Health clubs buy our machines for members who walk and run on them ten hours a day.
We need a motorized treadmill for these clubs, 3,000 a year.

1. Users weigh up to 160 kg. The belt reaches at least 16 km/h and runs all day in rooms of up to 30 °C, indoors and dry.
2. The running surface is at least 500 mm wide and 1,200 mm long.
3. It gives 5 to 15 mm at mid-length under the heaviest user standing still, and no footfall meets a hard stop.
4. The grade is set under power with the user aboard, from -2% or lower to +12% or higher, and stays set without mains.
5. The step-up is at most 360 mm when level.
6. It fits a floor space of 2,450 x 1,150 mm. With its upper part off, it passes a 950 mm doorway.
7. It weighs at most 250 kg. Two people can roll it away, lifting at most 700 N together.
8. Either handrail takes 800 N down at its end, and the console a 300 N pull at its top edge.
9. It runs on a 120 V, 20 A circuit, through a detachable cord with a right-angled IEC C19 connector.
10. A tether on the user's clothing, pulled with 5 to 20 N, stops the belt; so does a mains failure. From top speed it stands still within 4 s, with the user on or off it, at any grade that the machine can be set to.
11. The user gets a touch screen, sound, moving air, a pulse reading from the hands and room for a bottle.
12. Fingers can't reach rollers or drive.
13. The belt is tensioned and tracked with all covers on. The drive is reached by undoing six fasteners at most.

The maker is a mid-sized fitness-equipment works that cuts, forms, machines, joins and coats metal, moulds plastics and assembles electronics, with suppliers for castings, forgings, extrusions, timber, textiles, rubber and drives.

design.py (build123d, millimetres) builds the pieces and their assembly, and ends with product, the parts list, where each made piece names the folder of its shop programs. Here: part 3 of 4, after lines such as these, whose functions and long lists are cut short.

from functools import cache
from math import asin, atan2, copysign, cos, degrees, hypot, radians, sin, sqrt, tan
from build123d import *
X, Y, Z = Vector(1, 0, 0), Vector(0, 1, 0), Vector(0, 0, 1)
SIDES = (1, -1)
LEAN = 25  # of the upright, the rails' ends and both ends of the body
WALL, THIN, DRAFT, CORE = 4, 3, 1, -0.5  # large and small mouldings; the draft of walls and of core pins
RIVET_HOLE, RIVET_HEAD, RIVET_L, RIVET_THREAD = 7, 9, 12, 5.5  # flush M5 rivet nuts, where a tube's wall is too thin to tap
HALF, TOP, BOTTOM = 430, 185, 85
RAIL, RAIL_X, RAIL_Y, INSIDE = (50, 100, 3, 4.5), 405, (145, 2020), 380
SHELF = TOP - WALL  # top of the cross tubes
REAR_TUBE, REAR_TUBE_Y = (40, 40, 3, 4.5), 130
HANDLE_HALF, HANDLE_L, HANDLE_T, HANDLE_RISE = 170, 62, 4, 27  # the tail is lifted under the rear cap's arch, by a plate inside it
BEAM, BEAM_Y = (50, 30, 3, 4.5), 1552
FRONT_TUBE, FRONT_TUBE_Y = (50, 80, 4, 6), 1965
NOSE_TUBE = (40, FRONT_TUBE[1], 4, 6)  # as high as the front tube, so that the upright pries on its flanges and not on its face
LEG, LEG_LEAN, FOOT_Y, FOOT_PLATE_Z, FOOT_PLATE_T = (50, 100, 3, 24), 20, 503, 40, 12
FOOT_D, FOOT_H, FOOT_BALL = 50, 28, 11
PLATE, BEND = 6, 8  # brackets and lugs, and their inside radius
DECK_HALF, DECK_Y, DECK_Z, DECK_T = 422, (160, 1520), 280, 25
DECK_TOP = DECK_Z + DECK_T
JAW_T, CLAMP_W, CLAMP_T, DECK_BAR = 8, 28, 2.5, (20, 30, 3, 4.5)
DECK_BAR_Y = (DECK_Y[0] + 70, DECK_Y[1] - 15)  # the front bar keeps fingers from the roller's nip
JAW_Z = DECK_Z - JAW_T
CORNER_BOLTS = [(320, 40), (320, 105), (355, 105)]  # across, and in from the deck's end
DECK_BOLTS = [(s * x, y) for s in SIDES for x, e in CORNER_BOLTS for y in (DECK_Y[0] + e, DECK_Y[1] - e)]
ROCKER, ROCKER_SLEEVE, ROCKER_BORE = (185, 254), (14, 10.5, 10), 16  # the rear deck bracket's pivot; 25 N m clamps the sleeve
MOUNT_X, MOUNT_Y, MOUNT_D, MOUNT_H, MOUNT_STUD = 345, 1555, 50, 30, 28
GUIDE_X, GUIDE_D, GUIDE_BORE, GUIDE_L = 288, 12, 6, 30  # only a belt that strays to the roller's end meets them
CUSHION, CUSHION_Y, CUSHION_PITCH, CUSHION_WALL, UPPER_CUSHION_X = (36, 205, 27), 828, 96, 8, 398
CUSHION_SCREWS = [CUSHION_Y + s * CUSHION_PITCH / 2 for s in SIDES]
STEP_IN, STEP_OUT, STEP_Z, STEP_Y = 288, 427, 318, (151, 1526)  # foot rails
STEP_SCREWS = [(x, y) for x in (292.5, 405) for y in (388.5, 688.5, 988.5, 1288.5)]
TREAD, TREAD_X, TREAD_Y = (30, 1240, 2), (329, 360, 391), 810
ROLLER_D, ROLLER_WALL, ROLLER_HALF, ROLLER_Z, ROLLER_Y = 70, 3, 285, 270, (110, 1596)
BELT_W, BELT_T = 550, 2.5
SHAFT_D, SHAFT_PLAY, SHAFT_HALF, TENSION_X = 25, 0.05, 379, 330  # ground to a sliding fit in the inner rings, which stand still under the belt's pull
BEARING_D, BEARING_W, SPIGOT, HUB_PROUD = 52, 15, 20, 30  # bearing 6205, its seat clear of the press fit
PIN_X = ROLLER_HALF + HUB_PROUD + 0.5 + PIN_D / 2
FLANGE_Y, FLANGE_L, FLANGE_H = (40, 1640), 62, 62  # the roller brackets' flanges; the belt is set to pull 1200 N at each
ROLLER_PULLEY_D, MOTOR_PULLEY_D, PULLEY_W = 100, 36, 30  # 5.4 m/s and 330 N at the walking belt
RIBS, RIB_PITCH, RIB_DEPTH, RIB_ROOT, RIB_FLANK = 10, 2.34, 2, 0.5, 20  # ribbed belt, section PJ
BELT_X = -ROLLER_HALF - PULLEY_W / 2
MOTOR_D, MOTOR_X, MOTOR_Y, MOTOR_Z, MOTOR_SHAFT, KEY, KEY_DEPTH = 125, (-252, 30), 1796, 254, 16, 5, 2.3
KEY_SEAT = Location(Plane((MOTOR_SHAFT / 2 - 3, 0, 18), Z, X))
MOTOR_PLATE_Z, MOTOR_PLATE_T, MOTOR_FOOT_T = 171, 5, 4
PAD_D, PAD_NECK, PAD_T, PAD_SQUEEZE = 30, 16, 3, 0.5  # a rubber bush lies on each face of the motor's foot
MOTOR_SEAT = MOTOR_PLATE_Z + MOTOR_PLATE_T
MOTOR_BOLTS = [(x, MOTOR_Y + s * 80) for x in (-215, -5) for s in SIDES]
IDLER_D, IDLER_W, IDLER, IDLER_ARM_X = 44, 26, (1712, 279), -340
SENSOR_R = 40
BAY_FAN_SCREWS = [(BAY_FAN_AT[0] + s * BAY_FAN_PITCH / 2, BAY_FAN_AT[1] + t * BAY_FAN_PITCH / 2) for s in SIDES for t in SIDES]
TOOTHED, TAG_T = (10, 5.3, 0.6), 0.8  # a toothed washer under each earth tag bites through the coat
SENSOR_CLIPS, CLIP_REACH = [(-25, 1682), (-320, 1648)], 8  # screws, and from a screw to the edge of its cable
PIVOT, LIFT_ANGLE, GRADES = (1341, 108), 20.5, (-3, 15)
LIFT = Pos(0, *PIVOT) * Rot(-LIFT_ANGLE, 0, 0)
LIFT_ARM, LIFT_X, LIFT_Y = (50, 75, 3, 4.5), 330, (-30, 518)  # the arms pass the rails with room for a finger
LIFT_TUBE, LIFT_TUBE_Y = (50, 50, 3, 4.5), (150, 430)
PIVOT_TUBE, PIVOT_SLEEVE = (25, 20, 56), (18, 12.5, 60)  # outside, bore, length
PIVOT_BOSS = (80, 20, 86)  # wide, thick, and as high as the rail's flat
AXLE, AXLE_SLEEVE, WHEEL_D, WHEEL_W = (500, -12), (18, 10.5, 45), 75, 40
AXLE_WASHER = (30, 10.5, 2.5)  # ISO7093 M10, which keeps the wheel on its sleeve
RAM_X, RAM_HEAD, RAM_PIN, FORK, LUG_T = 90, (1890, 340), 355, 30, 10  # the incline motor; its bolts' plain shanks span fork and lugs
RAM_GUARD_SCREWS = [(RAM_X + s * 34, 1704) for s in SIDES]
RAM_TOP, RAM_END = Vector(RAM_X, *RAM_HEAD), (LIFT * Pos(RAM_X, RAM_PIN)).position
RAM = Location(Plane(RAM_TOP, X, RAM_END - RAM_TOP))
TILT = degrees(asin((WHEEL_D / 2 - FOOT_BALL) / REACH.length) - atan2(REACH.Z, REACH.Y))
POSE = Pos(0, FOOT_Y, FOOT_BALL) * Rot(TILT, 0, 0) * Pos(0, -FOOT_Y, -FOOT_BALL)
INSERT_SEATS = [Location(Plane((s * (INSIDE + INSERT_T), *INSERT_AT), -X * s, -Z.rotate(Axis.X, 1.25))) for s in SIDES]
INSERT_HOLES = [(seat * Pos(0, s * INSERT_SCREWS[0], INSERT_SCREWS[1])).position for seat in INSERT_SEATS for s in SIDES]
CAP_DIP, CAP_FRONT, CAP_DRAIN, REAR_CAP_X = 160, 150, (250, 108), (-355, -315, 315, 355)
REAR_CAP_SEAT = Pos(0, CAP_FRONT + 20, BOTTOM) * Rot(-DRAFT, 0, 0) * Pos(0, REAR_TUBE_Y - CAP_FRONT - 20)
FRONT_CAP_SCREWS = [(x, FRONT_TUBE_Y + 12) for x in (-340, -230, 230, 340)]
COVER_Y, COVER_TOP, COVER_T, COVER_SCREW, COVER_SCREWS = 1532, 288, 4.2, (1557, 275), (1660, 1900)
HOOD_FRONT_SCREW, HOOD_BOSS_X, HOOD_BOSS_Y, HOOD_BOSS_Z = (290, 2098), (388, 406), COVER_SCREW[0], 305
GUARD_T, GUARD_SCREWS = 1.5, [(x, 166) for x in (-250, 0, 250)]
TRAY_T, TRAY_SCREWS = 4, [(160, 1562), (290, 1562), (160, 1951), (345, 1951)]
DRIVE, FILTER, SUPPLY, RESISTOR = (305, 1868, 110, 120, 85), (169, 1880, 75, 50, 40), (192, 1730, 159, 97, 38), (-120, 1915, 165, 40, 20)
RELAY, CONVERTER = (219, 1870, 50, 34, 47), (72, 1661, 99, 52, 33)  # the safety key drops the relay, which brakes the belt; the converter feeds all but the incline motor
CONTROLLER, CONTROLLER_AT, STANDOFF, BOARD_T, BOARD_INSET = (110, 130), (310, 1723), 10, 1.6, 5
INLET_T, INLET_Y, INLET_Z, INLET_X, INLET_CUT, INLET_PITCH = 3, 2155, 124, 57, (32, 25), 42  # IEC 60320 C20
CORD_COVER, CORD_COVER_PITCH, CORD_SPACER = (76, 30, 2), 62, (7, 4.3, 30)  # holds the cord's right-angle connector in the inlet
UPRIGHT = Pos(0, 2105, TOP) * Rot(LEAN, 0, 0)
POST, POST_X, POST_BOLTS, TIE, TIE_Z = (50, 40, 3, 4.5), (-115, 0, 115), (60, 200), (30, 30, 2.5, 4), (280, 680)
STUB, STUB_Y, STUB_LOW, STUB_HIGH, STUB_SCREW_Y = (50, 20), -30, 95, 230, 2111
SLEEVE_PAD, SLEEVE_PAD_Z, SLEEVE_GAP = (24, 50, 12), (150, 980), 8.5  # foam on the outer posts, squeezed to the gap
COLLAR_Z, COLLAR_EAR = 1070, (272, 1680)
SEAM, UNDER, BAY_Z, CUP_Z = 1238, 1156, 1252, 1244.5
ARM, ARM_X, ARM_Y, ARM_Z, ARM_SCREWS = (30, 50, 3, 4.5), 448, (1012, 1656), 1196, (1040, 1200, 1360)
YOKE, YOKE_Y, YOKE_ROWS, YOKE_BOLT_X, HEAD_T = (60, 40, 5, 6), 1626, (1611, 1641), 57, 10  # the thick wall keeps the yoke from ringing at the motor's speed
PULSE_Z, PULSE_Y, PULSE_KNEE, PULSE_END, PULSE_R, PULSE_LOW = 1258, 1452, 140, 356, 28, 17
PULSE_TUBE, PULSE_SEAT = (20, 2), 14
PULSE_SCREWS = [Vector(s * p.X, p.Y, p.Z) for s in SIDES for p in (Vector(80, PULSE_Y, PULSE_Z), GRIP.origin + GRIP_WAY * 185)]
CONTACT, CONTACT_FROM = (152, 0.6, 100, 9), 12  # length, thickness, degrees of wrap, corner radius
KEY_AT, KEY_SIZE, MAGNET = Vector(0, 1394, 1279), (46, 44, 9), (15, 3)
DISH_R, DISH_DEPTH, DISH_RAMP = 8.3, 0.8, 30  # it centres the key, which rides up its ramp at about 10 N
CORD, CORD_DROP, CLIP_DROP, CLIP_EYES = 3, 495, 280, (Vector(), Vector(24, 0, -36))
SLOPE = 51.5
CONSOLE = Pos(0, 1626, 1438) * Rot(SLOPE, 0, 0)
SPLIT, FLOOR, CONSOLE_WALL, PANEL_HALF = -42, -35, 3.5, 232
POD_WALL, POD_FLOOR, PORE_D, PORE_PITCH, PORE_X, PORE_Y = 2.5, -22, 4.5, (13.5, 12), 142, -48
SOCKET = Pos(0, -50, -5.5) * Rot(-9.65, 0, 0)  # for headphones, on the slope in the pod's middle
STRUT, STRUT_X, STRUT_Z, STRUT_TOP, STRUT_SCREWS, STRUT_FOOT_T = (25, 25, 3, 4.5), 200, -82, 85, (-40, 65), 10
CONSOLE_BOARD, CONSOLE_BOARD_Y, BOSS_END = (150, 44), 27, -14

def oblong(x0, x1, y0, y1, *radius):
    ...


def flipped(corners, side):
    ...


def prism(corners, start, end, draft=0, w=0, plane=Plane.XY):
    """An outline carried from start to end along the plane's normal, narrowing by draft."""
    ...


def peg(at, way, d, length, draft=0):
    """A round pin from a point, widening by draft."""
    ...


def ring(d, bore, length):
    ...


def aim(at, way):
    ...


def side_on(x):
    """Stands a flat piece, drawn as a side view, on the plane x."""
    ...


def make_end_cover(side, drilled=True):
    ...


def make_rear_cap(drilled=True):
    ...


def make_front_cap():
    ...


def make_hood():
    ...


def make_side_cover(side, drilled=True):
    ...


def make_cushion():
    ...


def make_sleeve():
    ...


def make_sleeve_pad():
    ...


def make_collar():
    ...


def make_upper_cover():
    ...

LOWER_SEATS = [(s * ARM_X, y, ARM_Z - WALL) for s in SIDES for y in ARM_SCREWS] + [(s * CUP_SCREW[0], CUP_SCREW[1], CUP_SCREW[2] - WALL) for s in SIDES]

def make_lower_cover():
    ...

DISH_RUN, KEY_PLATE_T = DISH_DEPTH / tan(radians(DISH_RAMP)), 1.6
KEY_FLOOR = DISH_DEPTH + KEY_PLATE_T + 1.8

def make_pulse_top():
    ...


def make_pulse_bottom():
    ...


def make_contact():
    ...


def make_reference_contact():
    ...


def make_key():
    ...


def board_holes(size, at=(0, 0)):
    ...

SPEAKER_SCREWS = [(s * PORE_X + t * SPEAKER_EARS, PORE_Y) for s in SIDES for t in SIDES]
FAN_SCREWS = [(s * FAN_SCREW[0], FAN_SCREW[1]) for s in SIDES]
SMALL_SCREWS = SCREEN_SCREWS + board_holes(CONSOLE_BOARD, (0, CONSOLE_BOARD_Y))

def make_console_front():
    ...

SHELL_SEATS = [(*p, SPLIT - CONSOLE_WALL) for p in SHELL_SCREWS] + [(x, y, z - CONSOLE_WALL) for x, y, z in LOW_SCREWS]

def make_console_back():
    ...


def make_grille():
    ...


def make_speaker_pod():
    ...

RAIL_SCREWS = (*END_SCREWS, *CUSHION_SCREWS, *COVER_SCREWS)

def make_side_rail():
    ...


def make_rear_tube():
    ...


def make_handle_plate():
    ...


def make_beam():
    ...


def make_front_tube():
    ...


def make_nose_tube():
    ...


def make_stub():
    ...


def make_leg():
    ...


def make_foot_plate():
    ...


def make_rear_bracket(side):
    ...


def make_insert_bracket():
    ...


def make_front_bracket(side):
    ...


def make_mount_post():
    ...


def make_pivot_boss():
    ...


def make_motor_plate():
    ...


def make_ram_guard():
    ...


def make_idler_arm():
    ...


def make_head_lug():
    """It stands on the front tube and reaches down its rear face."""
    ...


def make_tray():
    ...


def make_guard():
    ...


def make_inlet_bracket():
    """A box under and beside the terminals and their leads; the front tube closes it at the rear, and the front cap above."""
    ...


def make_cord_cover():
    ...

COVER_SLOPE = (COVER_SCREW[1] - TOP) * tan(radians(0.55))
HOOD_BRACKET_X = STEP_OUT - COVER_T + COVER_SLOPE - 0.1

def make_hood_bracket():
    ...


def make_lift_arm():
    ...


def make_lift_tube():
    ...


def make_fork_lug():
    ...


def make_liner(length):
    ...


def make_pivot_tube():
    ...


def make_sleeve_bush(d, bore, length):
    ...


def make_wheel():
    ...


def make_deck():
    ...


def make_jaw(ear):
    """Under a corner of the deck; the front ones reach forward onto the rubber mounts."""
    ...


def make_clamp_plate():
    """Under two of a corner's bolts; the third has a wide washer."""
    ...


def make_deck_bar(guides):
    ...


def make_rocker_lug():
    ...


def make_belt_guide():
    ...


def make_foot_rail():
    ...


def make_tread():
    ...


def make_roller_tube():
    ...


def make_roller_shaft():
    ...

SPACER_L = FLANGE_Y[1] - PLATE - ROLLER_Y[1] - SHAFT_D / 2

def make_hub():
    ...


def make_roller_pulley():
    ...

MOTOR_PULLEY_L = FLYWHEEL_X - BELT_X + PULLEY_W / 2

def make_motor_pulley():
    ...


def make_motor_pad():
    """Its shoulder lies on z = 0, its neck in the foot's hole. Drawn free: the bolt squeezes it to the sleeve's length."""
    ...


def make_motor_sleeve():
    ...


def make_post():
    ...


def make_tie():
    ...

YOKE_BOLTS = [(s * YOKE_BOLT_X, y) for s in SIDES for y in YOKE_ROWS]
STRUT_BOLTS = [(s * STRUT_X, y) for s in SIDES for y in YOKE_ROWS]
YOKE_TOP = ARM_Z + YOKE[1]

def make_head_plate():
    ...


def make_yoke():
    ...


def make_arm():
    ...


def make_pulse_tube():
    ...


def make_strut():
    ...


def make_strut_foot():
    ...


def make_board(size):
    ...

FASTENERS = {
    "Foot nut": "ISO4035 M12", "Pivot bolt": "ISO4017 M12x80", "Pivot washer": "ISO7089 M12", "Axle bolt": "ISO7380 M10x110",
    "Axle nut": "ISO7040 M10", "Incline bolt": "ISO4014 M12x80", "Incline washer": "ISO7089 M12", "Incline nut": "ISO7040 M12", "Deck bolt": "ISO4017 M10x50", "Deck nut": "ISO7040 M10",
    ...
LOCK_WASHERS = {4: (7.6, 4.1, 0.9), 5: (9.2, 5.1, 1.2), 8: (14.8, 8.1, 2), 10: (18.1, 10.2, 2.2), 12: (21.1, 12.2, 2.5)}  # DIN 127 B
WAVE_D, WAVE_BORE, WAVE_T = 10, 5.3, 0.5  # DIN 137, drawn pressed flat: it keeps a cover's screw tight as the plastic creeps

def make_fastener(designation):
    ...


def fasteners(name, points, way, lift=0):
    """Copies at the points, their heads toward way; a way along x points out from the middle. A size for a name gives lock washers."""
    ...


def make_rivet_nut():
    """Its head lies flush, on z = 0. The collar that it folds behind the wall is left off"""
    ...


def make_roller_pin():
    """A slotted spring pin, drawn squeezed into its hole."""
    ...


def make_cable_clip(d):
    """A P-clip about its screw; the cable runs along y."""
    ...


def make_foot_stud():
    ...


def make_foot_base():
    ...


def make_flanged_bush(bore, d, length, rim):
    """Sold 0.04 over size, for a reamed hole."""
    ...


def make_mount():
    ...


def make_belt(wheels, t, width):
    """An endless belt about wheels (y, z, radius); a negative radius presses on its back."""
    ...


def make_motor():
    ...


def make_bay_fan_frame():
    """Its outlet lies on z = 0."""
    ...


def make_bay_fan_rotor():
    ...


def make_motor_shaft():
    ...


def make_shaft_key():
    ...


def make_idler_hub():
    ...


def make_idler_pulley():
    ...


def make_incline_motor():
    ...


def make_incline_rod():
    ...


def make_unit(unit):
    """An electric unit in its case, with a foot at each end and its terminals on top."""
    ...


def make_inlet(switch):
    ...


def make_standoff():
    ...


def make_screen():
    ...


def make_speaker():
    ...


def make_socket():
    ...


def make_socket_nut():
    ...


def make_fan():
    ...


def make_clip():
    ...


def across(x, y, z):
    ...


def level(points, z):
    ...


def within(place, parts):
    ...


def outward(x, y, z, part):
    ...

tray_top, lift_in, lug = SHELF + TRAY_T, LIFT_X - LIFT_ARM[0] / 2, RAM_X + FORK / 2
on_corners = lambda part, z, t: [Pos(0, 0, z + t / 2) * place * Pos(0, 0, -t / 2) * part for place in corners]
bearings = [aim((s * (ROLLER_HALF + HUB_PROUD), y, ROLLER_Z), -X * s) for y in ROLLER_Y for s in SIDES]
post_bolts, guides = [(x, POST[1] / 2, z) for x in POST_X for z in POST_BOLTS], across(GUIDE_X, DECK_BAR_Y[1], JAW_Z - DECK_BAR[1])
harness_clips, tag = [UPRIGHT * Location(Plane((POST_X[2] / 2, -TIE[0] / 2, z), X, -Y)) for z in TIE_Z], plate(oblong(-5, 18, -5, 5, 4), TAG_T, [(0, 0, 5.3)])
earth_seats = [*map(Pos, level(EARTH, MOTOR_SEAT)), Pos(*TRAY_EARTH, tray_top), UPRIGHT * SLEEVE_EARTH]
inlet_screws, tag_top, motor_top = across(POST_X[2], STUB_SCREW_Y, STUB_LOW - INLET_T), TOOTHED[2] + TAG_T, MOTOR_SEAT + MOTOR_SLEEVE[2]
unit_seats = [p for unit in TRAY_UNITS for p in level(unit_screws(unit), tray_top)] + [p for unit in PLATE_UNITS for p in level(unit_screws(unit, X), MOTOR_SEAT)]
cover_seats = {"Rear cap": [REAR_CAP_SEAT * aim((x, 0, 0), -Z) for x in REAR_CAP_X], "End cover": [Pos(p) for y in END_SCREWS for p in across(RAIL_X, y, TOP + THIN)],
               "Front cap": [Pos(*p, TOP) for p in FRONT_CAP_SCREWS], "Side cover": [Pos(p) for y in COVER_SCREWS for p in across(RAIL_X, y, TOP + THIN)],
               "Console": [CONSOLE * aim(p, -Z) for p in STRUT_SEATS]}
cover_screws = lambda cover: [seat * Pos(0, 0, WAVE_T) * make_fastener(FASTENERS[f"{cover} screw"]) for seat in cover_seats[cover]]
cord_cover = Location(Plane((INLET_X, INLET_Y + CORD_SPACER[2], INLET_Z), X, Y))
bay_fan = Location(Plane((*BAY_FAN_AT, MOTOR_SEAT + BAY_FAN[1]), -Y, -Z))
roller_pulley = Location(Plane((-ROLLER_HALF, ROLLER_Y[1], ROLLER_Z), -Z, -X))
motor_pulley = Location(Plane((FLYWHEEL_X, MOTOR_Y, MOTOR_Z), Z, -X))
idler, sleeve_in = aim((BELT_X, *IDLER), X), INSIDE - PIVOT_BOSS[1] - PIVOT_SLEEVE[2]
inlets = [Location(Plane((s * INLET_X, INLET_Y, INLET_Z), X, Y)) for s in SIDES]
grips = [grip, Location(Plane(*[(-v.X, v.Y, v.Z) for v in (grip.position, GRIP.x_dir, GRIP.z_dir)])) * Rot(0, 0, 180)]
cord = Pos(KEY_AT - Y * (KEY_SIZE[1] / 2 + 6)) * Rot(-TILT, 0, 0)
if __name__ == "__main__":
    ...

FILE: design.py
    rivets = {
        "Side rail-1": [Pos(RAIL_X, y, TOP) for y in RAIL_SCREWS], "Side rail-2": [Pos(-RAIL_X, y, TOP) for y in RAIL_SCREWS],
        "Front tube-1": [Pos(*p, SHELF) for p in FRONT_CAP_SCREWS + TRAY_SCREWS[2:]], "Rear tube-1": [REAR_CAP_SEAT * aim((x, 0, THIN), -Z) for x in REAR_CAP_X],
        "Beam-1": [Pos(*p, SHELF) for p in TRAY_SCREWS[:2]] + [aim((x, BEAM_Y - BEAM[0] / 2, z), -Y) for x, z in GUARD_SCREWS],
        "Front deck bar-1": [aim(p, -Z) for p in guides], "Tie-1": harness_clips[:1], "Tie-3": harness_clips[1:],
        **{f"Strut-{k}": [CONSOLE * aim((s * STRUT_X, y, STRUT_Z - STRUT[1] / 2), -Z) for y in STRUT_SCREWS] for k, s in enumerate(SIDES, 1)}}
    rivets = [(host, place) for host, places in rivets.items() for place in places]
    rear_bracket = lambda s: Location(Plane((s * INSIDE, FLANGE_Y[0], 0), Y, -X * s))
    front_bracket = lambda s: Location(Plane((s * INSIDE, FLANGE_Y[1], 0), -Y, -X * s))
    cushion, hub, tread, floor = make_cushion(), make_hub(), make_tread(), FLOOR - CONSOLE_WALL

    assembly = Compound(children=[
        *[Pos(s * RAIL_X, 0, (TOP + BOTTOM) / 2) * make_side_rail() for s in SIDES],  # Side rail
        REAR_CAP_SEAT * Pos(0, 0, THIN + REAR_TUBE[1] / 2) * make_rear_tube(),  # Rear tube
        REAR_CAP_SEAT * Pos(0, -REAR_TUBE[0] / 2, THIN + HANDLE_RISE) * make_handle_plate(),  # Handle plate
        Pos(0, BEAM_Y, SHELF - BEAM[1] / 2) * make_beam(),  # Beam
        Pos(0, FRONT_TUBE_Y, SHELF - FRONT_TUBE[1] / 2) * make_front_tube(),  # Front tube
        *[Pos(x, 0, SHELF - NOSE_TUBE[1] / 2) * make_nose_tube() for x in POST_X],  # Nose tube
        *[UPRIGHT * Pos(x, STUB_Y) * make_stub() for x in POST_X],  # Stub
        *[Pos(p) * Rot(-LEG_LEAN, 0, 0) * make_leg() for p in across(RAIL_X, FOOT_Y, FOOT_PLATE_Z + FOOT_PLATE_T)],  # Leg
        *[Pos(p) * make_foot_plate() for p in across(RAIL_X, FOOT_Y, FOOT_PLATE_Z)],  # Foot plate
        rear_bracket(1) * make_rear_bracket(1),  # Rear bracket right
        rear_bracket(-1) * make_rear_bracket(-1),  # Rear bracket left
        front_bracket(1) * make_front_bracket(1),  # Front bracket right
        front_bracket(-1) * make_front_bracket(-1),  # Front bracket left
        *[Pos(p) * make_mount_post() for p in across(MOUNT_X, MOUNT_Y, SHELF)],  # Mount post
        *[side_on(x) * Pos(PIVOT) * make_pivot_boss() for x in (INSIDE - PIVOT_BOSS[1], -INSIDE)],  # Pivot boss
        Pos(0, 0, MOTOR_PLATE_Z) * make_motor_plate(),  # Motor plate
        side_on(IDLER_ARM_X - PLATE) * make_idler_arm(),  # Idler arm
        *[side_on(x) * make_head_lug() for x in (lug, lug - FORK - LUG_T)],  # Head lug
        *[place * make_rivet_nut() for _, place in rivets],  # Rivet nut
        *[Pos(p) * make_foot_stud() for p in across(RAIL_X, FOOT_Y, FOOT_H)],  # Foot stud
        *[POSE.inverse() * Pos(p) * make_foot_base() for p in across(RAIL_X, FOOT_Y, FOOT_H)],  # Foot base
        *fasteners("Foot nut", across(RAIL_X, FOOT_Y, FOOT_PLATE_Z), -Z),  # Foot nut

        *[LIFT * Pos(s * LIFT_X, 0) * make_lift_arm() for s in SIDES],  # Lift arm
        *[LIFT * Pos(0, y) * make_lift_tube() for y in LIFT_TUBE_Y],  # Lift tube
        *[LIFT * side_on(x) * make_fork_lug() for x in (lug, lug - FORK - LUG_T)],  # Fork lug
        *within(LIFT, outward(lift_in, *AXLE, make_liner(LIFT_ARM[0]))),  # Axle liner
        *outward(LIFT_X - PIVOT_TUBE[2] / 2, *PIVOT, make_pivot_tube()),  # Pivot tube
        *[aim((s * LIFT_X + t * PIVOT_TUBE[2] / 2, *PIVOT), X * t) * make_flanged_bush(18, 20, 17, 26) for s in SIDES for t in SIDES],  # Pivot bush
        *outward(sleeve_in, *PIVOT, make_sleeve_bush(*PIVOT_SLEEVE)),  # Pivot sleeve
        *fasteners("Pivot washer", across(sleeve_in, *PIVOT), -X),  # Pivot washer
        *fasteners(12, across(sleeve_in, *PIVOT), -X, 2.5),  # Pivot lock washer
        *fasteners("Pivot bolt", across(sleeve_in, *PIVOT), -X, 5),  # Pivot bolt
        *within(LIFT, outward(lift_in - AXLE_SLEEVE[2], *AXLE, make_sleeve_bush(*AXLE_SLEEVE))),  # Axle sleeve
        *within(LIFT, outward(lift_in - AXLE_SLEEVE[2] / 2, *AXLE, make_wheel())),  # Wheel
        *within(LIFT, fasteners("Axle bolt", across(lift_in + LIFT_ARM[0], *AXLE), X)),  # Axle bolt
        *within(LIFT, outward(lift_in - AXLE_SLEEVE[2] - AXLE_WASHER[2], *AXLE, ring(*AXLE_WASHER))),  # Axle washer
        *within(LIFT, fasteners("Axle nut", across(lift_in - AXLE_SLEEVE[2], *AXLE), -X, AXLE_WASHER[2])),  # Axle nut
        RAM * make_incline_motor(),  # Incline motor
        RAM * make_incline_rod(),  # Incline rod
        *fasteners("Incline bolt", [RAM_TOP, RAM_END], X, FORK / 2 + LUG_T),  # Incline bolt
        *fasteners("Incline washer", [RAM_TOP, RAM_END], -X, FORK / 2 + LUG_T),  # Incline washer
        *fasteners("Incline nut", [RAM_TOP, RAM_END], -X, FORK / 2 + LUG_T + 2.5),  # Incline nut
        Pos(0, 0, MOTOR_PLATE_Z - GUARD_T) * make_ram_guard(),  # Ram guard
        *fasteners("Ram guard screw", level(RAM_GUARD_SCREWS, MOTOR_PLATE_Z), -Z, GUARD_T),  # Ram guard screw

        Pos(0, 0, DECK_Z) * make_deck(),  # Deck
        side_on(0) * make_belt([(y, ROLLER_Z, ROLLER_D / 2) for y in ROLLER_Y], BELT_T, BELT_W),  # Walking belt
        *on_corners(make_jaw(False), JAW_Z, JAW_T)[:2],  # Rear jaw
        *on_corners(make_jaw(True), JAW_Z, JAW_T)[2:],  # Front jaw
        *on_corners(make_clamp_plate(), DECK_TOP, CLAMP_T),  # Clamp plate
        *on_corners(Pos(CORNER_BOLTS[2]) * ring(30, 10.5, CLAMP_T), DECK_TOP, CLAMP_T),  # Deck washer
        Pos(0, DECK_BAR_Y[0], JAW_Z - DECK_BAR[1] / 2) * make_deck_bar(False),  # Rear deck bar
        Pos(0, DECK_BAR_Y[1], JAW_Z - DECK_BAR[1] / 2) * make_deck_bar(True),  # Front deck bar
        *[side_on(s * (INSIDE - 1.5 * PLATE - 2) - PLATE / 2) * make_rocker_lug() for s in SIDES],  # Rocker lug
        *outward(INSIDE - PLATE - 2, *ROCKER, make_flanged_bush(ROCKER_SLEEVE[0], ROCKER_BORE, 8, 22)),  # Rocker bush
        *outward(INSIDE - PLATE - ROCKER_SLEEVE[2], *ROCKER, make_sleeve_bush(*ROCKER_SLEEVE)),  # Rocker sleeve
        *fasteners("Rocker bolt", across(INSIDE, *ROCKER), X),  # Rocker bolt
        *fasteners("Rocker washer", across(INSIDE - PLATE - ROCKER_SLEEVE[2], *ROCKER), -X),  # Rocker washer
        *fasteners("Rocker nut", across(INSIDE - PLATE - ROCKER_SLEEVE[2], *ROCKER), -X, 2),  # Rocker nut
        *fasteners("Deck bolt", level(DECK_BOLTS, DECK_TOP + CLAMP_T), Z),  # Deck bolt
        *fasteners("Deck nut", level(DECK_BOLTS, JAW_Z), -Z),  # Deck nut
        *[Pos(p) * make_mount() for p in across(MOUNT_X, MOUNT_Y, JAW_Z - MOUNT_H)],  # Rubber mount
        *fasteners("Mount nut", across(MOUNT_X, MOUNT_Y, DECK_Z), Z),  # Mount nut
        *[aim(p, -Z) * make_belt_guide() for p in guides],  # Belt guide
        *fasteners("Guide screw", guides, -Z, GUIDE_L),  # Guide screw
        *[Pos(0, sum(STEP_Y) / 2) * Rot(0, 0, turn) * make_foot_rail() for turn in (0, 180)],  # Foot rail
        *fasteners("Rail screw", level(STEP_SCREWS + flipped(STEP_SCREWS, -1), DECK_Z), -Z),  # Rail screw
        *[Pos(s * x, TREAD_Y, STEP_Z) * tread for s in SIDES for x in TREAD_X],  # Tread
        *[Pos(p) * cushion for p in across(RAIL_X, CUSHION_Y, TOP)],  # Cushion
        *[Pos(p) * Rot(0, 180, 0) * cushion for p in across(UPPER_CUSHION_X, CUSHION_Y, DECK_Z)],  # Cushion
        *fasteners("Cushion screw", [p for y in CUSHION_SCREWS for p in across(RAIL_X, y, TOP)], Z, CUSHION_WALL),  # Cushion screw
        *fasteners("Deck cushion screw", [p for y in CUSHION_SCREWS for p in across(UPPER_CUSHION_X, y, DECK_Z)], -Z, CUSHION_WALL),  # Deck cushion screw

        *[aim((-ROLLER_HALF, y, ROLLER_Z), X) * make_roller_tube() for y in ROLLER_Y],  # Roller tube
        *outward(ROLLER_HALF, ROLLER_Y[0], ROLLER_Z, hub),  # Hub
        aim((ROLLER_HALF, ROLLER_Y[1], ROLLER_Z), X) * hub,  # Hub
        roller_pulley * make_roller_pulley(),  # Roller pulley
        *[Pos(0, y, ROLLER_Z) * make_roller_shaft() for y in ROLLER_Y],  # Roller shaft
        *[place * ring(33.6, SHAFT_D, BEARING_W) for place in bearings],  # Inner ring
        *[place * ring(BEARING_D, 34.2, BEARING_W) for place in bearings],  # Outer ring
        *[Pos(p) * make_roller_pin() for y in ROLLER_Y for p in across(PIN_X, y, ROLLER_Z)],  # Roller pin
        *fasteners("Tension screw", across(TENSION_X, FLANGE_Y[0], ROLLER_Z), -Y),  # Tension screw
        *[aim(p, -Y) * make_liner(SPACER_L) for p in across(TENSION_X, FLANGE_Y[1] - PLATE, ROLLER_Z)],  # Roller spacer
        *fasteners(10, across(TENSION_X, FLANGE_Y[1], ROLLER_Z), Y),  # Lock washer
        *fasteners("Roller screw", across(TENSION_X, FLANGE_Y[1], ROLLER_Z), Y, 2.2),  # Roller screw
        roller_pulley * Pos(SENSOR_R, 0, PULLEY_W - 3) * peg((0, 0, 0), Z, 8, 3),  # Speed magnet
        aim((BELT_X - PULLEY_W / 2 - 3, ROLLER_Y[1], ROLLER_Z - SENSOR_R), -X) * peg((0, 0, 0), Z, 8, 70),  # Speed sensor
        *fasteners("Sensor nut", [(-INSIDE, ROLLER_Y[1], ROLLER_Z - SENSOR_R)], X),  # Sensor nut
        Pos() * make_motor(),  # Motor
        motor_pulley * make_motor_shaft(),  # Motor shaft
        motor_pulley * KEY_SEAT * make_shaft_key(),  # Shaft key
        motor_pulley * make_motor_pulley(),  # Motor pulley
        motor_pulley * Pos(0, 0, MOTOR_PULLEY_L) * ring(24, 8.4, 2),  # Pulley washer
        *within(motor_pulley, fasteners(8, [(0, 0, MOTOR_PULLEY_L)], Z, 2)),  # Pulley lock washer
        *within(motor_pulley, fasteners("Pulley screw", [(0, 0, MOTOR_PULLEY_L)], Z, 4)),  # Pulley screw
        *[aim(p, w) * make_motor_pad() for z, w in ((MOTOR_SEAT + PAD_T, -Z), (motor_top - PAD_T, Z)) for p in level(MOTOR_BOLTS, z)],  # Motor pad
        *[Pos(p) * make_motor_sleeve() for p in level(MOTOR_BOLTS, MOTOR_SEAT)],  # Motor sleeve
        *[Pos(p) * ring(PAD_D, 8.4, 1.5) for p in level(MOTOR_BOLTS, motor_top)],  # Motor washer
        *fasteners("Motor bolt", level(MOTOR_BOLTS, motor_top), Z, 1.5),  # Motor bolt
        *fasteners("Motor nut", level(MOTOR_BOLTS, MOTOR_PLATE_Z), -Z),  # Motor nut
        side_on(BELT_X) * make_belt([(ROLLER_Y[1], ROLLER_Z, ROLLER_PULLEY_D / 2), (MOTOR_Y, MOTOR_Z, MOTOR_PULLEY_D / 2), (*IDLER, -IDLER_D / 2)], 2, RIBS * RIB_PITCH),  # Motor belt
        idler * make_idler_hub(),  # Idler hub
        idler * make_idler_pulley(),  # Idler pulley
        *fasteners("Idler bolt", [(BELT_X + 15, *IDLER)], -X),  # Idler bolt
        *fasteners("Idler washer", [(IDLER_ARM_X - PLATE, *IDLER)], X),  # Idler washer
        *fasteners("Idler nut", [(IDLER_ARM_X - PLATE, *IDLER)], X, 2),  # Idler nut
        bay_fan * make_bay_fan_frame(),  # Bay fan
        bay_fan * make_bay_fan_rotor(),  # Bay fan rotor
        *fasteners("Bay fan screw", level(BAY_FAN_SCREWS, MOTOR_PLATE_Z), -Z),  # Bay fan screw

        Pos(0, 0, SHELF) * make_tray(),  # Tray
        *fasteners("Tray screw", level(TRAY_SCREWS, tray_top), Z),  # Tray screw
        Pos(*DRIVE[:2], tray_top) * make_unit(DRIVE),  # Motor drive
        Pos(*FILTER[:2], tray_top) * make_unit(FILTER),  # Mains filter
        Pos(*SUPPLY[:2], tray_top) * make_unit(SUPPLY),  # Incline supply
        Pos(*RELAY[:2], tray_top) * make_unit(RELAY),  # Power relay
        Pos(*CONVERTER[:2], MOTOR_SEAT) * Rot(0, 0, 90) * make_unit(CONVERTER),  # Converter
        Pos(*RESISTOR[:2], MOTOR_SEAT) * Rot(0, 0, 90) * make_unit(RESISTOR),  # Braking resistor
        *fasteners(4, unit_seats, Z, 1.5),  # Unit lock washer
        *fasteners("Unit screw", unit_seats, Z, 2.4),  # Unit screw
        *[Pos(p) * Rot(0, 0, 90) * make_cable_clip(4) for p in level(SENSOR_CLIPS, MOTOR_SEAT)],  # Sensor clip
        *fasteners("Sensor clip screw", level(SENSOR_CLIPS, MOTOR_SEAT), Z, 2.4),  # Sensor clip screw

        *[Pos(p) * make_standoff() for p in level(board_holes(CONTROLLER, CONTROLLER_AT), tray_top)],  # Standoff
        Pos(*CONTROLLER_AT, tray_top + STANDOFF) * make_board(CONTROLLER),  # Controller board
        *fasteners("Board screw", level(board_holes(CONTROLLER, CONTROLLER_AT), tray_top + STANDOFF), Z, BOARD_T),  # Board screw
        *[place * ring(*TOOTHED) for place in earth_seats + [aim(p, -Z) for p in inlet_screws]],  # Toothed washer
        *[place * Pos(0, 0, TOOTHED[2]) * tag for place in earth_seats],  # Earth tag
        *fasteners(5, [place.position for place in earth_seats[:3]], Z, tag_top),  # Earth lock washer
        *fasteners("Earth screw", [place.position for place in earth_seats[:3]], Z, tag_top + 1.2),  # Earth screw
        *within(earth_seats[3], fasteners("Sleeve earth screw", [(0, 0, tag_top)], Z)),  # Sleeve earth screw
        Location(Plane((0, INLET_Y, STUB_LOW - INLET_T), -Y, Z)) * make_inlet_bracket(),  # Inlet bracket
        *fasteners("Inlet bracket screw", inlet_screws, -Z, TOOTHED[2]),  # Inlet bracket screw
        inlets[0] * make_inlet(False),  # Mains inlet
        inlets[1] * make_inlet(True),  # Power switch
        *[copy for place in inlets for copy in within(place, fasteners("Inlet screw", across(INLET_PITCH / 2, 0, 3), Z))],  # Inlet screw
        cord_cover * make_cord_cover(),  # Cord cover
        *[cord_cover * aim(p, -Z) * ring(*CORD_SPACER) for p in across(CORD_COVER_PITCH / 2, 0, 0)],  # Cord spacer
        *within(cord_cover, fasteners("Cord cover screw", across(CORD_COVER_PITCH / 2, 0, CORD_COVER[2]), Z)),  # Cord cover screw

        Location(Plane.XZ.offset(BEAM[0] / 2 - BEAM_Y)) * make_guard(),  # Roller guard
        *fasteners("Guard screw", [(x, BEAM_Y - BEAM[0] / 2, z) for x, z in GUARD_SCREWS], -Y, GUARD_T),  # Guard screw
        Pos() * make_rear_cap(),  # Rear cap
        *[seat * ring(WAVE_D, WAVE_BORE, WAVE_T) for seats in cover_seats.values() for seat in seats],  # Wave washer
        *cover_screws("Rear cap"),  # Rear cap screw
        *[seat * make_insert_bracket() for seat in INSERT_SEATS],  # Insert bracket
        *fasteners("Insert screw", INSERT_HOLES, X),  # Insert screw
        Pos() * make_end_cover(1),  # End cover right
        Pos() * make_end_cover(-1),  # End cover left
        *cover_screws("End cover"),  # End cover screw
        Pos() * make_front_cap(),  # Front cap
        *cover_screws("Front cap"),  # Front cap screw
        Pos() * make_side_cover(1),  # Side cover right
        Pos() * make_side_cover(-1),  # Side cover left
        *cover_screws("Side cover"),  # Side cover screw
        Pos() * make_hood(),  # Hood
        *[Location(Plane((s * HOOD_BRACKET_X, HOOD_BOSS_Y, HOOD_BOSS_Z), -X * s, -Z)) * make_hood_bracket() for s in SIDES],  # Hood bracket
        *fasteners("Hood bracket screw", [p for x in HOOD_BOSS_X for p in across(x, HOOD_BOSS_Y, HOOD_BOSS_Z)], -Z, THIN),  # Hood bracket screw
        *fasteners("Hood nut", across(HOOD_BRACKET_X - THIN, *COVER_SCREW), -X),  # Hood nut
        *fasteners("Hood side screw", across(STEP_OUT - COVER_SLOPE + 0.03, *COVER_SCREW), X),  # Hood side screw
        *fasteners("Hood front screw", across(*HOOD_FRONT_SCREW, TOP), Z, WALL),  # Hood front screw

        *[UPRIGHT * Pos(x, 0) * make_post() for x in POST_X],  # Post
        *[UPRIGHT * Pos(p) * make_tie() for z in TIE_Z for p in across(POST_X[2] / 2, 0, z)],  # Tie
        *[UPRIGHT * aim((x, -POST[1] / 2, z), Y) * make_liner(POST[1]) for x in POST_X for z in POST_BOLTS],  # Bolt liner
        Pos(0, 0, ARM_Z - HEAD_T) * make_head_plate(),  # Head plate
        *[place * make_cable_clip(8) for place in harness_clips],  # Harness clip
        *[place * Pos(0, 0, 2.4) * make_fastener(FASTENERS["Harness screw"]) for place in harness_clips],  # Harness screw
        *within(UPRIGHT, fasteners(10, post_bolts, Y)),  # Lock washer
        *within(UPRIGHT, fasteners("Upright bolt", post_bolts, Y, 2.2)),  # Upright bolt
        *[UPRIGHT * Location(Plane((s * (POST_X[2] + POST[0] / 2), 0, z), Y, X * s)) * make_sleeve_pad() for s in SIDES for z in SLEEVE_PAD_Z],  # Sleeve pad
        UPRIGHT * make_sleeve(),  # Upright sleeve
        Pos() * make_collar(),  # Collar
        *fasteners("Collar screw", across(*COLLAR_EAR, UNDER), -Z, THIN),  # Collar screw
        Pos(0, YOKE_Y, ARM_Z + YOKE[1] / 2) * make_yoke(),  # Yoke
        *[Pos(p) * make_liner(YOKE[1]) for p in level(YOKE_BOLTS + STRUT_BOLTS, ARM_Z)],  # Bolt liner
        *[Pos(p) * make_arm() for p in across(ARM_X, 0, ARM_Z + ARM[1] / 2)],  # Handrail arm
        Pos() * make_pulse_tube(),  # Pulse tube
        *fasteners(10, level(YOKE_BOLTS, YOKE_TOP), Z),  # Lock washer
        *fasteners("Yoke bolt", level(YOKE_BOLTS, YOKE_TOP), Z, 2.2),  # Yoke bolt
        Pos() * make_lower_cover(),  # Lower handrail cover
        Pos() * make_upper_cover(),  # Upper handrail cover
        *fasteners("Handrail screw", LOWER_SEATS[:-2], -Z),  # Handrail screw
        *fasteners("Cup screw", LOWER_SEATS[-2:], -Z),  # Cup screw
        Pos() * make_pulse_top(),  # Pulse bar top
        Pos() * make_pulse_bottom(),  # Pulse bar bottom
        *fasteners("Pulse screw", PULSE_SCREWS, -Z, PULSE_SEAT),  # Pulse screw
        *[place * Rot(20, 0, 0) * make_contact() for place in grips],  # Pulse contact
        *[place * Pos(0, 0, -PULSE_LOW - CONTACT[1]) * make_reference_contact() for place in grips],  # Reference contact
        Pos(KEY_AT - Z * KEY_FLOOR) * prism(oblong(-3, 3, 0, 24), 0, -4),  # Key switch
        *fasteners("Key plate", [KEY_AT], Z, -DISH_DEPTH - KEY_PLATE_T),  # Key plate
        Pos(KEY_AT) * make_key(),  # Key
        Pos(KEY_AT - Z * DISH_DEPTH) * peg((0, 0, 0), Z, *MAGNET),  # Key magnet
        cord * Pos(0, 0, -CLIP_DROP) * make_clip(),  # Clip

        *[Pos(p) * make_strut_foot() for p in across(STRUT_X, 0, YOKE_TOP)],  # Strut foot
        *[CONSOLE * Pos(p) * make_strut() for p in across(STRUT_X, 0, STRUT_Z)],  # Strut
        *fasteners("Strut washer", level(STRUT_BOLTS, ARM_Z), -Z),  # Strut washer
        *fasteners(10, level(STRUT_BOLTS, ARM_Z), -Z, 2),  # Lock washer
        *fasteners("Strut bolt", level(STRUT_BOLTS, ARM_Z), -Z, 4.2),  # Strut bolt
        CONSOLE * make_console_back(),  # Console back
        *cover_screws("Console"),  # Console screw
        CONSOLE * make_console_front(),  # Console front
        *within(CONSOLE, fasteners("Shell screw", SHELL_SEATS, -Z)),  # Shell screw
        CONSOLE * make_speaker_pod(),  # Speaker pod
        CONSOLE * SOCKET * Pos(0, 0, -POD_WALL) * make_socket(),  # Headphone socket
        CONSOLE * SOCKET * make_socket_nut(),  # Socket nut
        CONSOLE * make_grille(),  # Fan grille
        CONSOLE * make_fan(),  # Fan
        *within(CONSOLE, fasteners("Fan screw", level(FAN_SCREWS, floor), -Z, 1.5)),  # Fan screw
        *[CONSOLE * Pos(p) * Rot(180, 0, 0) * make_speaker() for p in across(PORE_X, PORE_Y, floor)],  # Speaker
        *within(CONSOLE, fasteners("Speaker screw", level(SPEAKER_SCREWS, floor), -Z, 1.5)),  # Speaker screw
        CONSOLE * make_screen(),  # Touch screen
        CONSOLE * Pos(0, CONSOLE_BOARD_Y, BOSS_END) * Rot(0, 180, 0) * make_board(CONSOLE_BOARD),  # Console board
        *within(CONSOLE, fasteners("Screen screw", level(SMALL_SCREWS, BOSS_END), -Z, BOARD_T)),  # Screen screw
    ])
    assembly.locate(POSE)

    def at(*p):
        return (POSE * Pos(*p)).position

    def way(v):
        return Vector(v).rotate(Axis.X, TILT)

    def n(name, *numbers):
        """Names of copies: the first so many, or those listed."""
        return [f"{name}-{k}" for k in (numbers if len(numbers) > 1 else range(1, (*numbers, 1)[0] + 1))]

    def put(names, *moves):
        """A step of assembly, with the moves that lead out of its place."""
        return {"put": [names] if isinstance(names, str) else names} | ({"path": [way(move) for move in moves]} if moves else {})

    def group(name, *steps):
        return {"group": name, "steps": steps}

    def riveted(*hosts):
        return [put(f"Rivet nut-{k}", place.z_axis.direction * 25) for k, (host, place) in enumerate(rivets, 1) if host in hosts]

    def screwed(cover, *moves):
        """A cover's wave washers, then its screws."""
        owners = [name for name, seats in cover_seats.items() for _ in seats]
        washers = [f"Wave washer-{k}" for k, name in enumerate(owners, 1) if name == cover]
        return [put(washers, *moves), put(n(f"{cover} screw", len(washers)), *moves)]

    def join(how, a, b):
        """Pairs two lists of copies; a shorter one is used again."""
        return [[a[k % len(a)], b[k % len(b)], how] for k in range(max(len(a), len(b)))]

    def hinge(name, on, point, **more):
        return {"name": name, "type": "hinge", "on": on, "moves": name, "at": at(point), "axis": X, **more}

    def cable(d, finish, *points, on="frame", to="frame"):
        points = [at(p) for p in points]
        ways = [(points[min(k + 1, len(points) - 1)] - points[max(k - 1, 0)]).normalized() for k in range(len(points))]
        return {"d": d, "finish": finish, "through": [[to if p is points[-1] else on, p, w] for p, w in zip(points, ways)]}

    def leads(d, colours, *points, to="frame"):
        """Two cores side by side."""
        return [cable(d, f"{colour} plastic", *[Vector(p) + X * (s * d * 0.6) for p in points], to=to) for colour, s in zip(colours, SIDES)]

    def terminal(unit, end, x=0):
        return Vector(unit[0] + x, unit[1] + end * (unit[2] / 2 - 8), tray_top + unit[4] + 8)

    def plate_terminal(unit, end, y=0):
        return Vector(unit[0] + end * (unit[2] / 2 - 8), unit[1] + y, MOTOR_SEAT + unit[4] + 8)

    def arch(a, b):
        """A way from one terminal up, across and down to another."""
        high = max(a.Z, b.Z) + 18
        return [a, Vector(a.X, a.Y, high) + (b - a) * 0.1, Vector(b.X, b.Y, high) - (b - a) * 0.1, b]

    def local(place, *points):
        return [(place * Pos(p)).position for p in points]

    def bought(name, material, finish, grams, *threads):
        return {"bought": name, "material": material, "finish": finish, "grams": grams,
                "threads": [{"male": male, "d": d, "pitch": pitch, "from": [0, 0, a], "to": [0, 0, b]} for male, d, pitch, a, b in threads]}

    made = {
        ("mild steel S235", "#3a3d42 paint"): "Side rail, Rear tube, Handle plate, Beam, Front tube, Nose tube, Leg, Foot plate, "
        "Mount post, Pivot boss, Motor plate, Idler arm, Head lug, Lift arm, Lift tube, Fork lug, Pivot tube, Axle liner, Bolt liner, Rear jaw, Front jaw, Rear deck bar, "
        "Front deck bar, Rocker lug, Post, Tie, Head plate, Strut",
        ("structural steel S355", "#3a3d42 paint"): "Rear bracket right, Rear bracket left, Front bracket right, Front bracket left, Stub, Yoke, Handrail arm, Pulse tube, Strut foot",
        ("mild steel S235", "zinc steel"): "Clamp plate, Belt guide, Hood bracket, Insert bracket, Roller tube, Hub, Roller pulley, Roller spacer, Motor sleeve",
        ("free-cutting steel 11SMnPb30", "zinc steel"): "Pivot sleeve, Axle sleeve, Rocker sleeve",
        ("steel C45", "blackened steel"): "Roller shaft",
        ("cast iron", "blackened steel"): "Motor pulley",
        ("galvanised steel DX51D", "zinc steel"): "Tray, Inlet bracket, Cord cover, Roller guard, Ram guard",
        ("stainless steel 304", "stainless steel"): "Pulse contact, Reference contact",
        ("aluminium 6063-T6", "aluminium"): "Upright sleeve",
        ("PVC", "#b8bcc0 plastic"): "Foot rail",
        ("plywood", "#2a1d16 plastic"): "Deck",  # birch, with a waxed phenolic face
        ("foam", "black rubber"): "Sleeve pad",
        ("rubber", "black rubber"): "Cushion, Tread, Motor pad",
        ("PA6", "black plastic"): "Wheel",
        ("ABS V0", "#55595f plastic"): "Hood, Front cap, Side cover right, Side cover left",
        ("ABS", "#55595f plastic"): "Rear cap, End cover right, End cover left, Collar, Lower handrail cover, Upper handrail cover, Pulse bar top, Pulse bar bottom, "
        "Console front, Console back, Speaker pod, Fan grille",
        ("ABS", "red plastic"): "Key",
        ("FR4", "green"): "Controller board, Console board"}
    foot, motor = "levelling foot M12 x 50, base 50, 450 kg", "permanent-magnet DC motor 130 V 1.8 kW 4000 rpm, foot mounted, with inner fan and thermal cut-out"
    ram, jockey = "electric linear actuator 24 V, 6000 N, 5 mm/s, stroke 165, 312 closed, static load 10000 N, with end switches and reed pulse sensor", "flat idler pulley 44 x 26 on a ball bearing, bore 10"
    jack, cooler = "headphone socket 3.5 mm, neck M6 x 0.5", "axial fan 120 x 120 x 25, 24 V, 135 m3/h"
    pieces = {name: {"folder": name.lower().replace(" ", "_"), "material": material, "finish": finish} for (material, finish), names in made.items() for name in names.split(", ")}
    pieces |= {name: {"bought": size} for name, size in FASTENERS.items()}
    pieces |= {name: bought("spring lock washer M{}, DIN 127 B, {:g} x {:g} x {:g}".format(d, *[LOCK_WASHERS[d][k] for k in (1, 0, 2)]), "zinc steel", "zinc steel", grams)
               for name, d, grams in (("Unit lock washer", 4, 0.2), ("Earth lock washer", 5, 0.4), ("Pulley lock washer", 8, 1.6), ("Lock washer", 10, 2.6), ("Pivot lock washer", 12, 4))}
    pieces |= {name: bought(f"nylon cable clip for {d} mm, 10 wide, M5", "pa6", "black plastic", 0.7) for name, d in (("Sensor clip", 4), ("Harness clip", 8))}
    pieces |= {
        "Incline bolt": bought("hexagon bolt ISO 4014 M12 x 80, 8.8, plain shank 50", "zinc steel", "zinc steel", 85, (True, 12, 1.75, -FORK - 2 * LUG_T, -80)),
        "Toothed washer": bought("toothed lock washer M5, DIN 6798 A, 5.3 x 10 x 0.6", "zinc steel", "zinc steel", 0.3),  # drawn flat, without its teeth
        **dict.fromkeys(("Deck washer", "Axle washer"), bought("large or penny washer ISO7093 M10, 30 x 2.5, zinc steel", "zinc steel", "zinc steel", 12)),
        "Motor washer": bought("large or penny washer M8, 30 x 1.5, zinc steel", "zinc steel", "zinc steel", 8),
        "Cord spacer": bought("round spacer for M4, 7 x 4.3 x 30, zinc steel", "zinc steel", "zinc steel", 6),
        "Bay fan": bought(cooler, "pbt, glass-filled", "black plastic", 101.5), "Bay fan rotor": bought(cooler, "pbt, glass-filled, on a steel ring magnet", "dark grey plastic", 70),
        "Power relay": bought("flange-mounted power relay, 3PDT, 30 A 250 V AC, coil 24 V DC 1.9 W", "pa6", "black plastic", 90),
        "Roller pin": bought("slotted spring pin ISO 8752 3.5 x 32", "spring steel", "blackened steel", 1.5),
        "Rivet nut": bought("countersunk rivet nut M5 x 12, head 9, for a hole of 7", "zinc steel", "zinc steel", 1.7, (False, 5, 0.8, RIVET_THREAD - RIVET_L, -RIVET_L)),
        "Wave washer": {"bought": "DIN137 M5"},
        "Inner ring": {"bought": "BEARING 6205"}, "Outer ring": {"bought": "BEARING 6205"}, "Speed magnet": {"bought": "MAGNET 8x3"}, "Key magnet": {"bought": "MAGNET 15x3"},
        "Foot stud": bought(foot, "zinc steel", "zinc steel", 72, (True, 12, 1.75, 0, 50)),
        "Foot base": bought(foot, "pa6", "black plastic", 12),
        "Pivot bush": bought("flanged plain bush 18 x 20 x 17, flange 26, plastic", "pa6", "dark grey plastic", 2),
        "Rocker bush": bought("flanged plain bush 14 x 16 x 8, flange 22, plastic", "pa6", "dark grey plastic", 1),
        "Rubber mount": bought("rubber buffer mount 50 x 30 M10, two studs 28 mm", "steel and rubber", "black", 164, (True, 10, 1.5, 0, -MOUNT_STUD), (True, 10, 1.5, MOUNT_H, MOUNT_H + MOUNT_STUD)),
        "Walking belt": bought("endless walking belt 550 x 3180, PVC on polyester", "rubber", "black rubber", 5000),
        "Motor belt": bought("ribbed belt 10 PJ 635", "rubber", "black rubber", 55),  # drawn without its ribs
        "Motor": bought(motor, "steel", "black paint", 15000),
        "Motor shaft": bought(motor, "steel", "steel", 300, (False, 8, 1.25, MOTOR_PULLEY_L - 1, MOTOR_PULLEY_L - 20)),
        "Shaft key": bought("parallel key DIN6885 A 5 x 5 x 25, steel C45", "steel", "steel", 5),
        "Pulley washer": bought("large or penny washer ISO7093 M8, 24 x 2, zinc steel", "zinc steel", "zinc steel", 6),

        "Idler hub": bought(jockey, "steel", "steel", 70), "Idler pulley": bought(jockey, "steel", "zinc steel", 150),
        "Incline motor": bought(ram, "aluminium", "black paint", 2600), "Incline rod": bought(ram, "steel", "chrome", 600),
        "Speed sensor": bought("reed switch in a threaded barrel M8 x 70", "brass", "nickel", 15, (True, 8, 1.25, 0, 70)),
        "Key switch": bought("reed switch, moulded, 24 x 6 x 4", "ABS", "black plastic", 1),
        "Motor drive": bought("enclosed PWM drive with power-factor correction, 120 V AC 18 A in, limit set to 14.5 A, 130 V DC 16 A out, with isolated speed input and brake chopper for 6.8 ohm, common plus", "aluminium", "aluminium", 1100),
        "Mains filter": bought("mains filter 120 V 20 A", "steel", "tin", 250),
        "Converter": bought("encapsulated power supply 120 V AC to 24 V 60 W, plastic case, flange mounted", "pc", "black plastic", 280),
        "Incline supply": bought("flange-mounted power supply 120 V AC to 24 V 150 W, for motors: 250% for 5 s, then constant current", "aluminium", "aluminium", 600),
        "Braking resistor": bought("aluminium-clad resistor 6.8 ohm 100 W", "aluminium", "aluminium", 280),
        "Mains inlet": bought("IEC appliance inlet C20 with earth pin, 20 A, screwed", "pa6", "black plastic", 20),
        "Power switch": bought("two-pole rocker switch with thermal circuit breaker 20 A", "pa6", "black plastic", 35),
        "Standoff": bought("male-female hexagon standoff M3 x 10 + 6, 5.5 across flats, brass", "brass", "brass", 2, (True, 3, 0.5, -0.75, -6), (False, 3, 0.5, STANDOFF, STANDOFF - 6)),
        "Earth tag": bought("ring terminal M5, 2.5 mm2", "copper", "tin", 1),
        "Touch screen": bought("touch-screen panel computer 14 in, 24 V 20 W", "glass", "#10141c plastic", 1200),
        "Headphone socket": bought(jack, "pa6", "black plastic", 1.2, (True, 6, 0.5, 0, 4.5)), "Socket nut": bought(jack, "brass", "nickel", 0.4, (False, 6, 0.5, 0, 1.8)),
        "Speaker": bought("loudspeaker 45 with two lugs, 4 ohm 3 W", "steel", "black paint", 60),
        "Fan": bought("cross-flow fan 24 V 8 W, 60 x 320", "aluminium", "black paint", 500),
        "Clip": bought("garment clip", "acetal", "black plastic", 6)}

    rails, liners, brackets = n("Side rail", 2), n("Bolt liner", 14), [f"{end} bracket {side}-1" for end in ("Rear", "Front") for side in ("right", "left")]
    welds = [(rails, n("Beam")), (rails, n("Front tube")), (brackets, rails), (brackets[:2] + n("Handle plate"), n("Rear tube")), (brackets[2:], n("Beam")), (n("Nose tube", 3), n("Front tube")),
             (n("Stub", 3), n("Nose tube", 3)), (n("Leg", 2), rails), (n("Foot plate", 2), n("Leg", 2)), (n("Mount post", 2), n("Beam")), (n("Pivot boss", 2), rails),
             (n("Motor plate"), ["Beam-1", "Front tube-1"]), (n("Idler arm"), n("Motor plate")), (n("Head lug", 2), n("Front tube")),
             (n("Lift arm", 2), n("Lift tube")), (n("Lift arm", 2), ["Lift tube-2"]), (n("Fork lug", 2), ["Lift tube-2"]), (n("Pivot tube", 2), n("Lift arm", 2)),
             (n("Rear jaw", 2), n("Rear deck bar")), (n("Rocker lug", 2), n("Rear jaw", 2)), (n("Front jaw", 2), n("Front deck bar")),
             (n("Tie", 4), ["Post-2"]), (n("Tie", 4), n("Post", 3, 1)), (n("Post", 3), n("Head plate")),
             (n("Handrail arm", 2), n("Yoke")), (n("Handrail arm", 2), n("Pulse tube")), (n("Strut", 2), n("Strut foot", 2)),
             (n("Axle liner", 2), n("Lift arm", 2)), (liners[:6], n("Post", 1, 1, 2, 2, 3, 3)), (liners[6:], n("Yoke")), (n("Hood nut", 2), n("Hood bracket", 2))]  # MIG
    joins = [pair for a, b in welds for pair in join("weld", a, b)]
    joins += join("press", n("Pivot bush", 4), n("Pivot tube", 1, 1, 2, 2)) + join("press", n("Rocker bush", 2), n("Rocker lug", 2))
    joins += join("press", n("Outer ring", 4), n("Hub", 3) + n("Roller pulley")) + join("press", n("Roller pin", 4), n("Roller shaft", 1, 1, 2, 2))
    joins += join("press", n("Hub", 3) + n("Roller pulley"), n("Roller tube", 1, 1, 2, 2))
    joins += join("glue", n("Reference contact", 2), n("Pulse bar bottom")) + join("glue", n("Sleeve pad", 4), n("Post", 3, 3, 1, 1))
    joins += join("glue", n("Tread", 6), n("Foot rail", 1, 1, 1, 2, 2, 2)) + join("glue", n("Pulse contact", 2) + n("Key switch") + n("Key plate"), n("Pulse bar top"))
    joins += join("crimp", n("Rivet nut", len(rivets)), [host for host, _ in rivets])
    joins += [["Speed magnet-1", "Roller pulley-1", "glue"], ["Key magnet-1", "Key-1", "glue"]]

    lean, ahead, face, rise, lift_up, lift_on = Z.rotate(Axis.X, LEAN), Y.rotate(Axis.X, LEAN), Z.rotate(Axis.X, SLOPE), Y.rotate(Axis.X, SLOPE), Z.rotate(Axis.X, -LIFT_ANGLE), Y.rotate(Axis.X, -LIFT_ANGLE)
    mirrored = lambda name, *moves: [put(f"{name}-{k}", *[Vector(s * m.X, m.Y, m.Z) for m in moves]) for k, s in enumerate(SIDES, 1)]
    bearing = lambda k, s: put([f"Inner ring-{k}", f"Outer ring-{k}"], X * 130 * s)
    locks, jack_way = n("Lock washer", 16), (CONSOLE * SOCKET).z_axis.direction
    order = [
        put("Side rail-1"), put(["Beam-1", "Front tube-1"], -X * 50), put("Side rail-2", -X * 50), put("Motor plate-1", Z * 250), put(brackets, Z * 250), put("Rear tube-1", -Y * 150), put("Handle plate-1", -Y * 150),
        put(n("Mount post", 2) + n("Head lug", 2), Z * 250), put("Idler arm-1", Z * 250), put(n("Nose tube", 3), Y * 50), put(n("Stub", 3), Y * 50),
        put(n("Leg", 2), -Z * 50), put(n("Foot plate", 2), -Z * 50), put(n("Pivot boss", 2), -Z * 100), *riveted(*rails, "Front tube-1", "Rear tube-1", "Beam-1"),
        *[step for k in (1, 2) for step in (group(f"foot {k}", put([f"Foot stud-{k}", f"Foot base-{k}"]), put(f"Foot nut-{k}", Z * 60)), put(f"@foot {k}", -Z * 70))],
        group("lift frame", put("Lift arm-1"), put(n("Lift tube", 2), -X * 50), put("Lift arm-2", -X * 50), put(n("Fork lug", 2), lift_up * 80), *mirrored("Pivot tube", X * 80), *mirrored("Axle liner", X * 80),
              put(n("Pivot bush", 1, 3), X * 40, lift_up * 80), put(n("Pivot bush", 2, 4), -X * 40, lift_up * 80), *mirrored("Pivot sleeve", X * 80), *mirrored("Axle bolt", X * 130), *mirrored("Axle sleeve", -X * 70, lift_on * 80),
              *mirrored("Wheel", -X * 70, lift_on * 80), *mirrored("Axle washer", -X * 30, lift_on * 80), *mirrored("Axle nut", -X * 30, lift_on * 80)),
        put("@lift frame", -Z * 200), *mirrored("Pivot washer", -Z * 150), *mirrored("Pivot lock washer", -Z * 150), *mirrored("Pivot bolt", -X * 90, -Z * 150),
        put(["Bay fan-1", "Bay fan rotor-1"], Z * 250), put(n("Bay fan screw", 4), -Z * 30), put(n("Sensor clip", 2), Z * 250), put(n("Sensor clip screw", 2), Z * 250),
        put("Tray-1", Z * 20, Y * 65, Z * 250), put(n("Tray screw", 4), Z * 200), put(n("Rubber mount", 2), Z * 150), put("Roller guard-1", Z * 200), put(n("Guard screw", 3), -Y * 30, Z * 200),
        group("idler roller", put("Roller tube-1"), *mirrored("Hub", X * 50), put("Roller shaft-1", X * 800), bearing(1, 1), bearing(2, -1), put(n("Roller pin", 2), Z * 50)),
        group("drive roller", put("Roller tube-2"), put("Hub-3", X * 50), put("Roller pulley-1", -X * 50), put("Roller shaft-2", X * 800), bearing(3, 1), bearing(4, -1), put(n("Roller pin", 3, 4), Z * 50), put("Speed magnet-1", -X * 100)),
        group("rear deck bracket", put("Rear deck bar-1"), put(n("Rear jaw", 2), Z * 50), put(n("Rocker lug", 2), -Z * 50), *mirrored("Rocker bush", X * 50), *mirrored("Rocker sleeve", X * 50)),
        group("front deck bracket", put("Front deck bar-1"), put(n("Front jaw", 2), Z * 50), *riveted("Front deck bar-1")),
        group("deck", put("Deck-1"), put("Walking belt-1", X * 800), put("@idler roller", -X * 900), put("@drive roller", -X * 900), put("Motor belt-1", -X * 200),
              put("@rear deck bracket", X * 900), put("@front deck bracket", -Y * 60, X * 900), put(n("Clamp plate", 4) + n("Deck washer", 4), Z * 50),
              put(n("Deck bolt", 12), Z * 80), put(n("Deck nut", 12), -Z * 80), put(n("Belt guide", 2), -Z * 50), put(n("Guide screw", 2), -Z * 60), put(n("Foot rail", 2), Z * 50),
              put(n("Rail screw", 16), -Z * 80), put(n("Tread", 6), Z * 50), put(n("Cushion", 3, 4), -Z * 60), put(n("Deck cushion screw", 4), -Z * 80)),

        put(n("Cushion", 2), Z * 50), put(n("Cushion screw", 4), Z * 60), put("@deck", Z * 300), put(n("Mount nut", 2), Z * 100),
        *mirrored("Rocker bolt", X * 100),
        *mirrored("Rocker washer", -X * 21, -Z * 200), *mirrored("Rocker nut", -X * 19, -Z * 200), put(n("Tension screw", 2), -Y * 100),
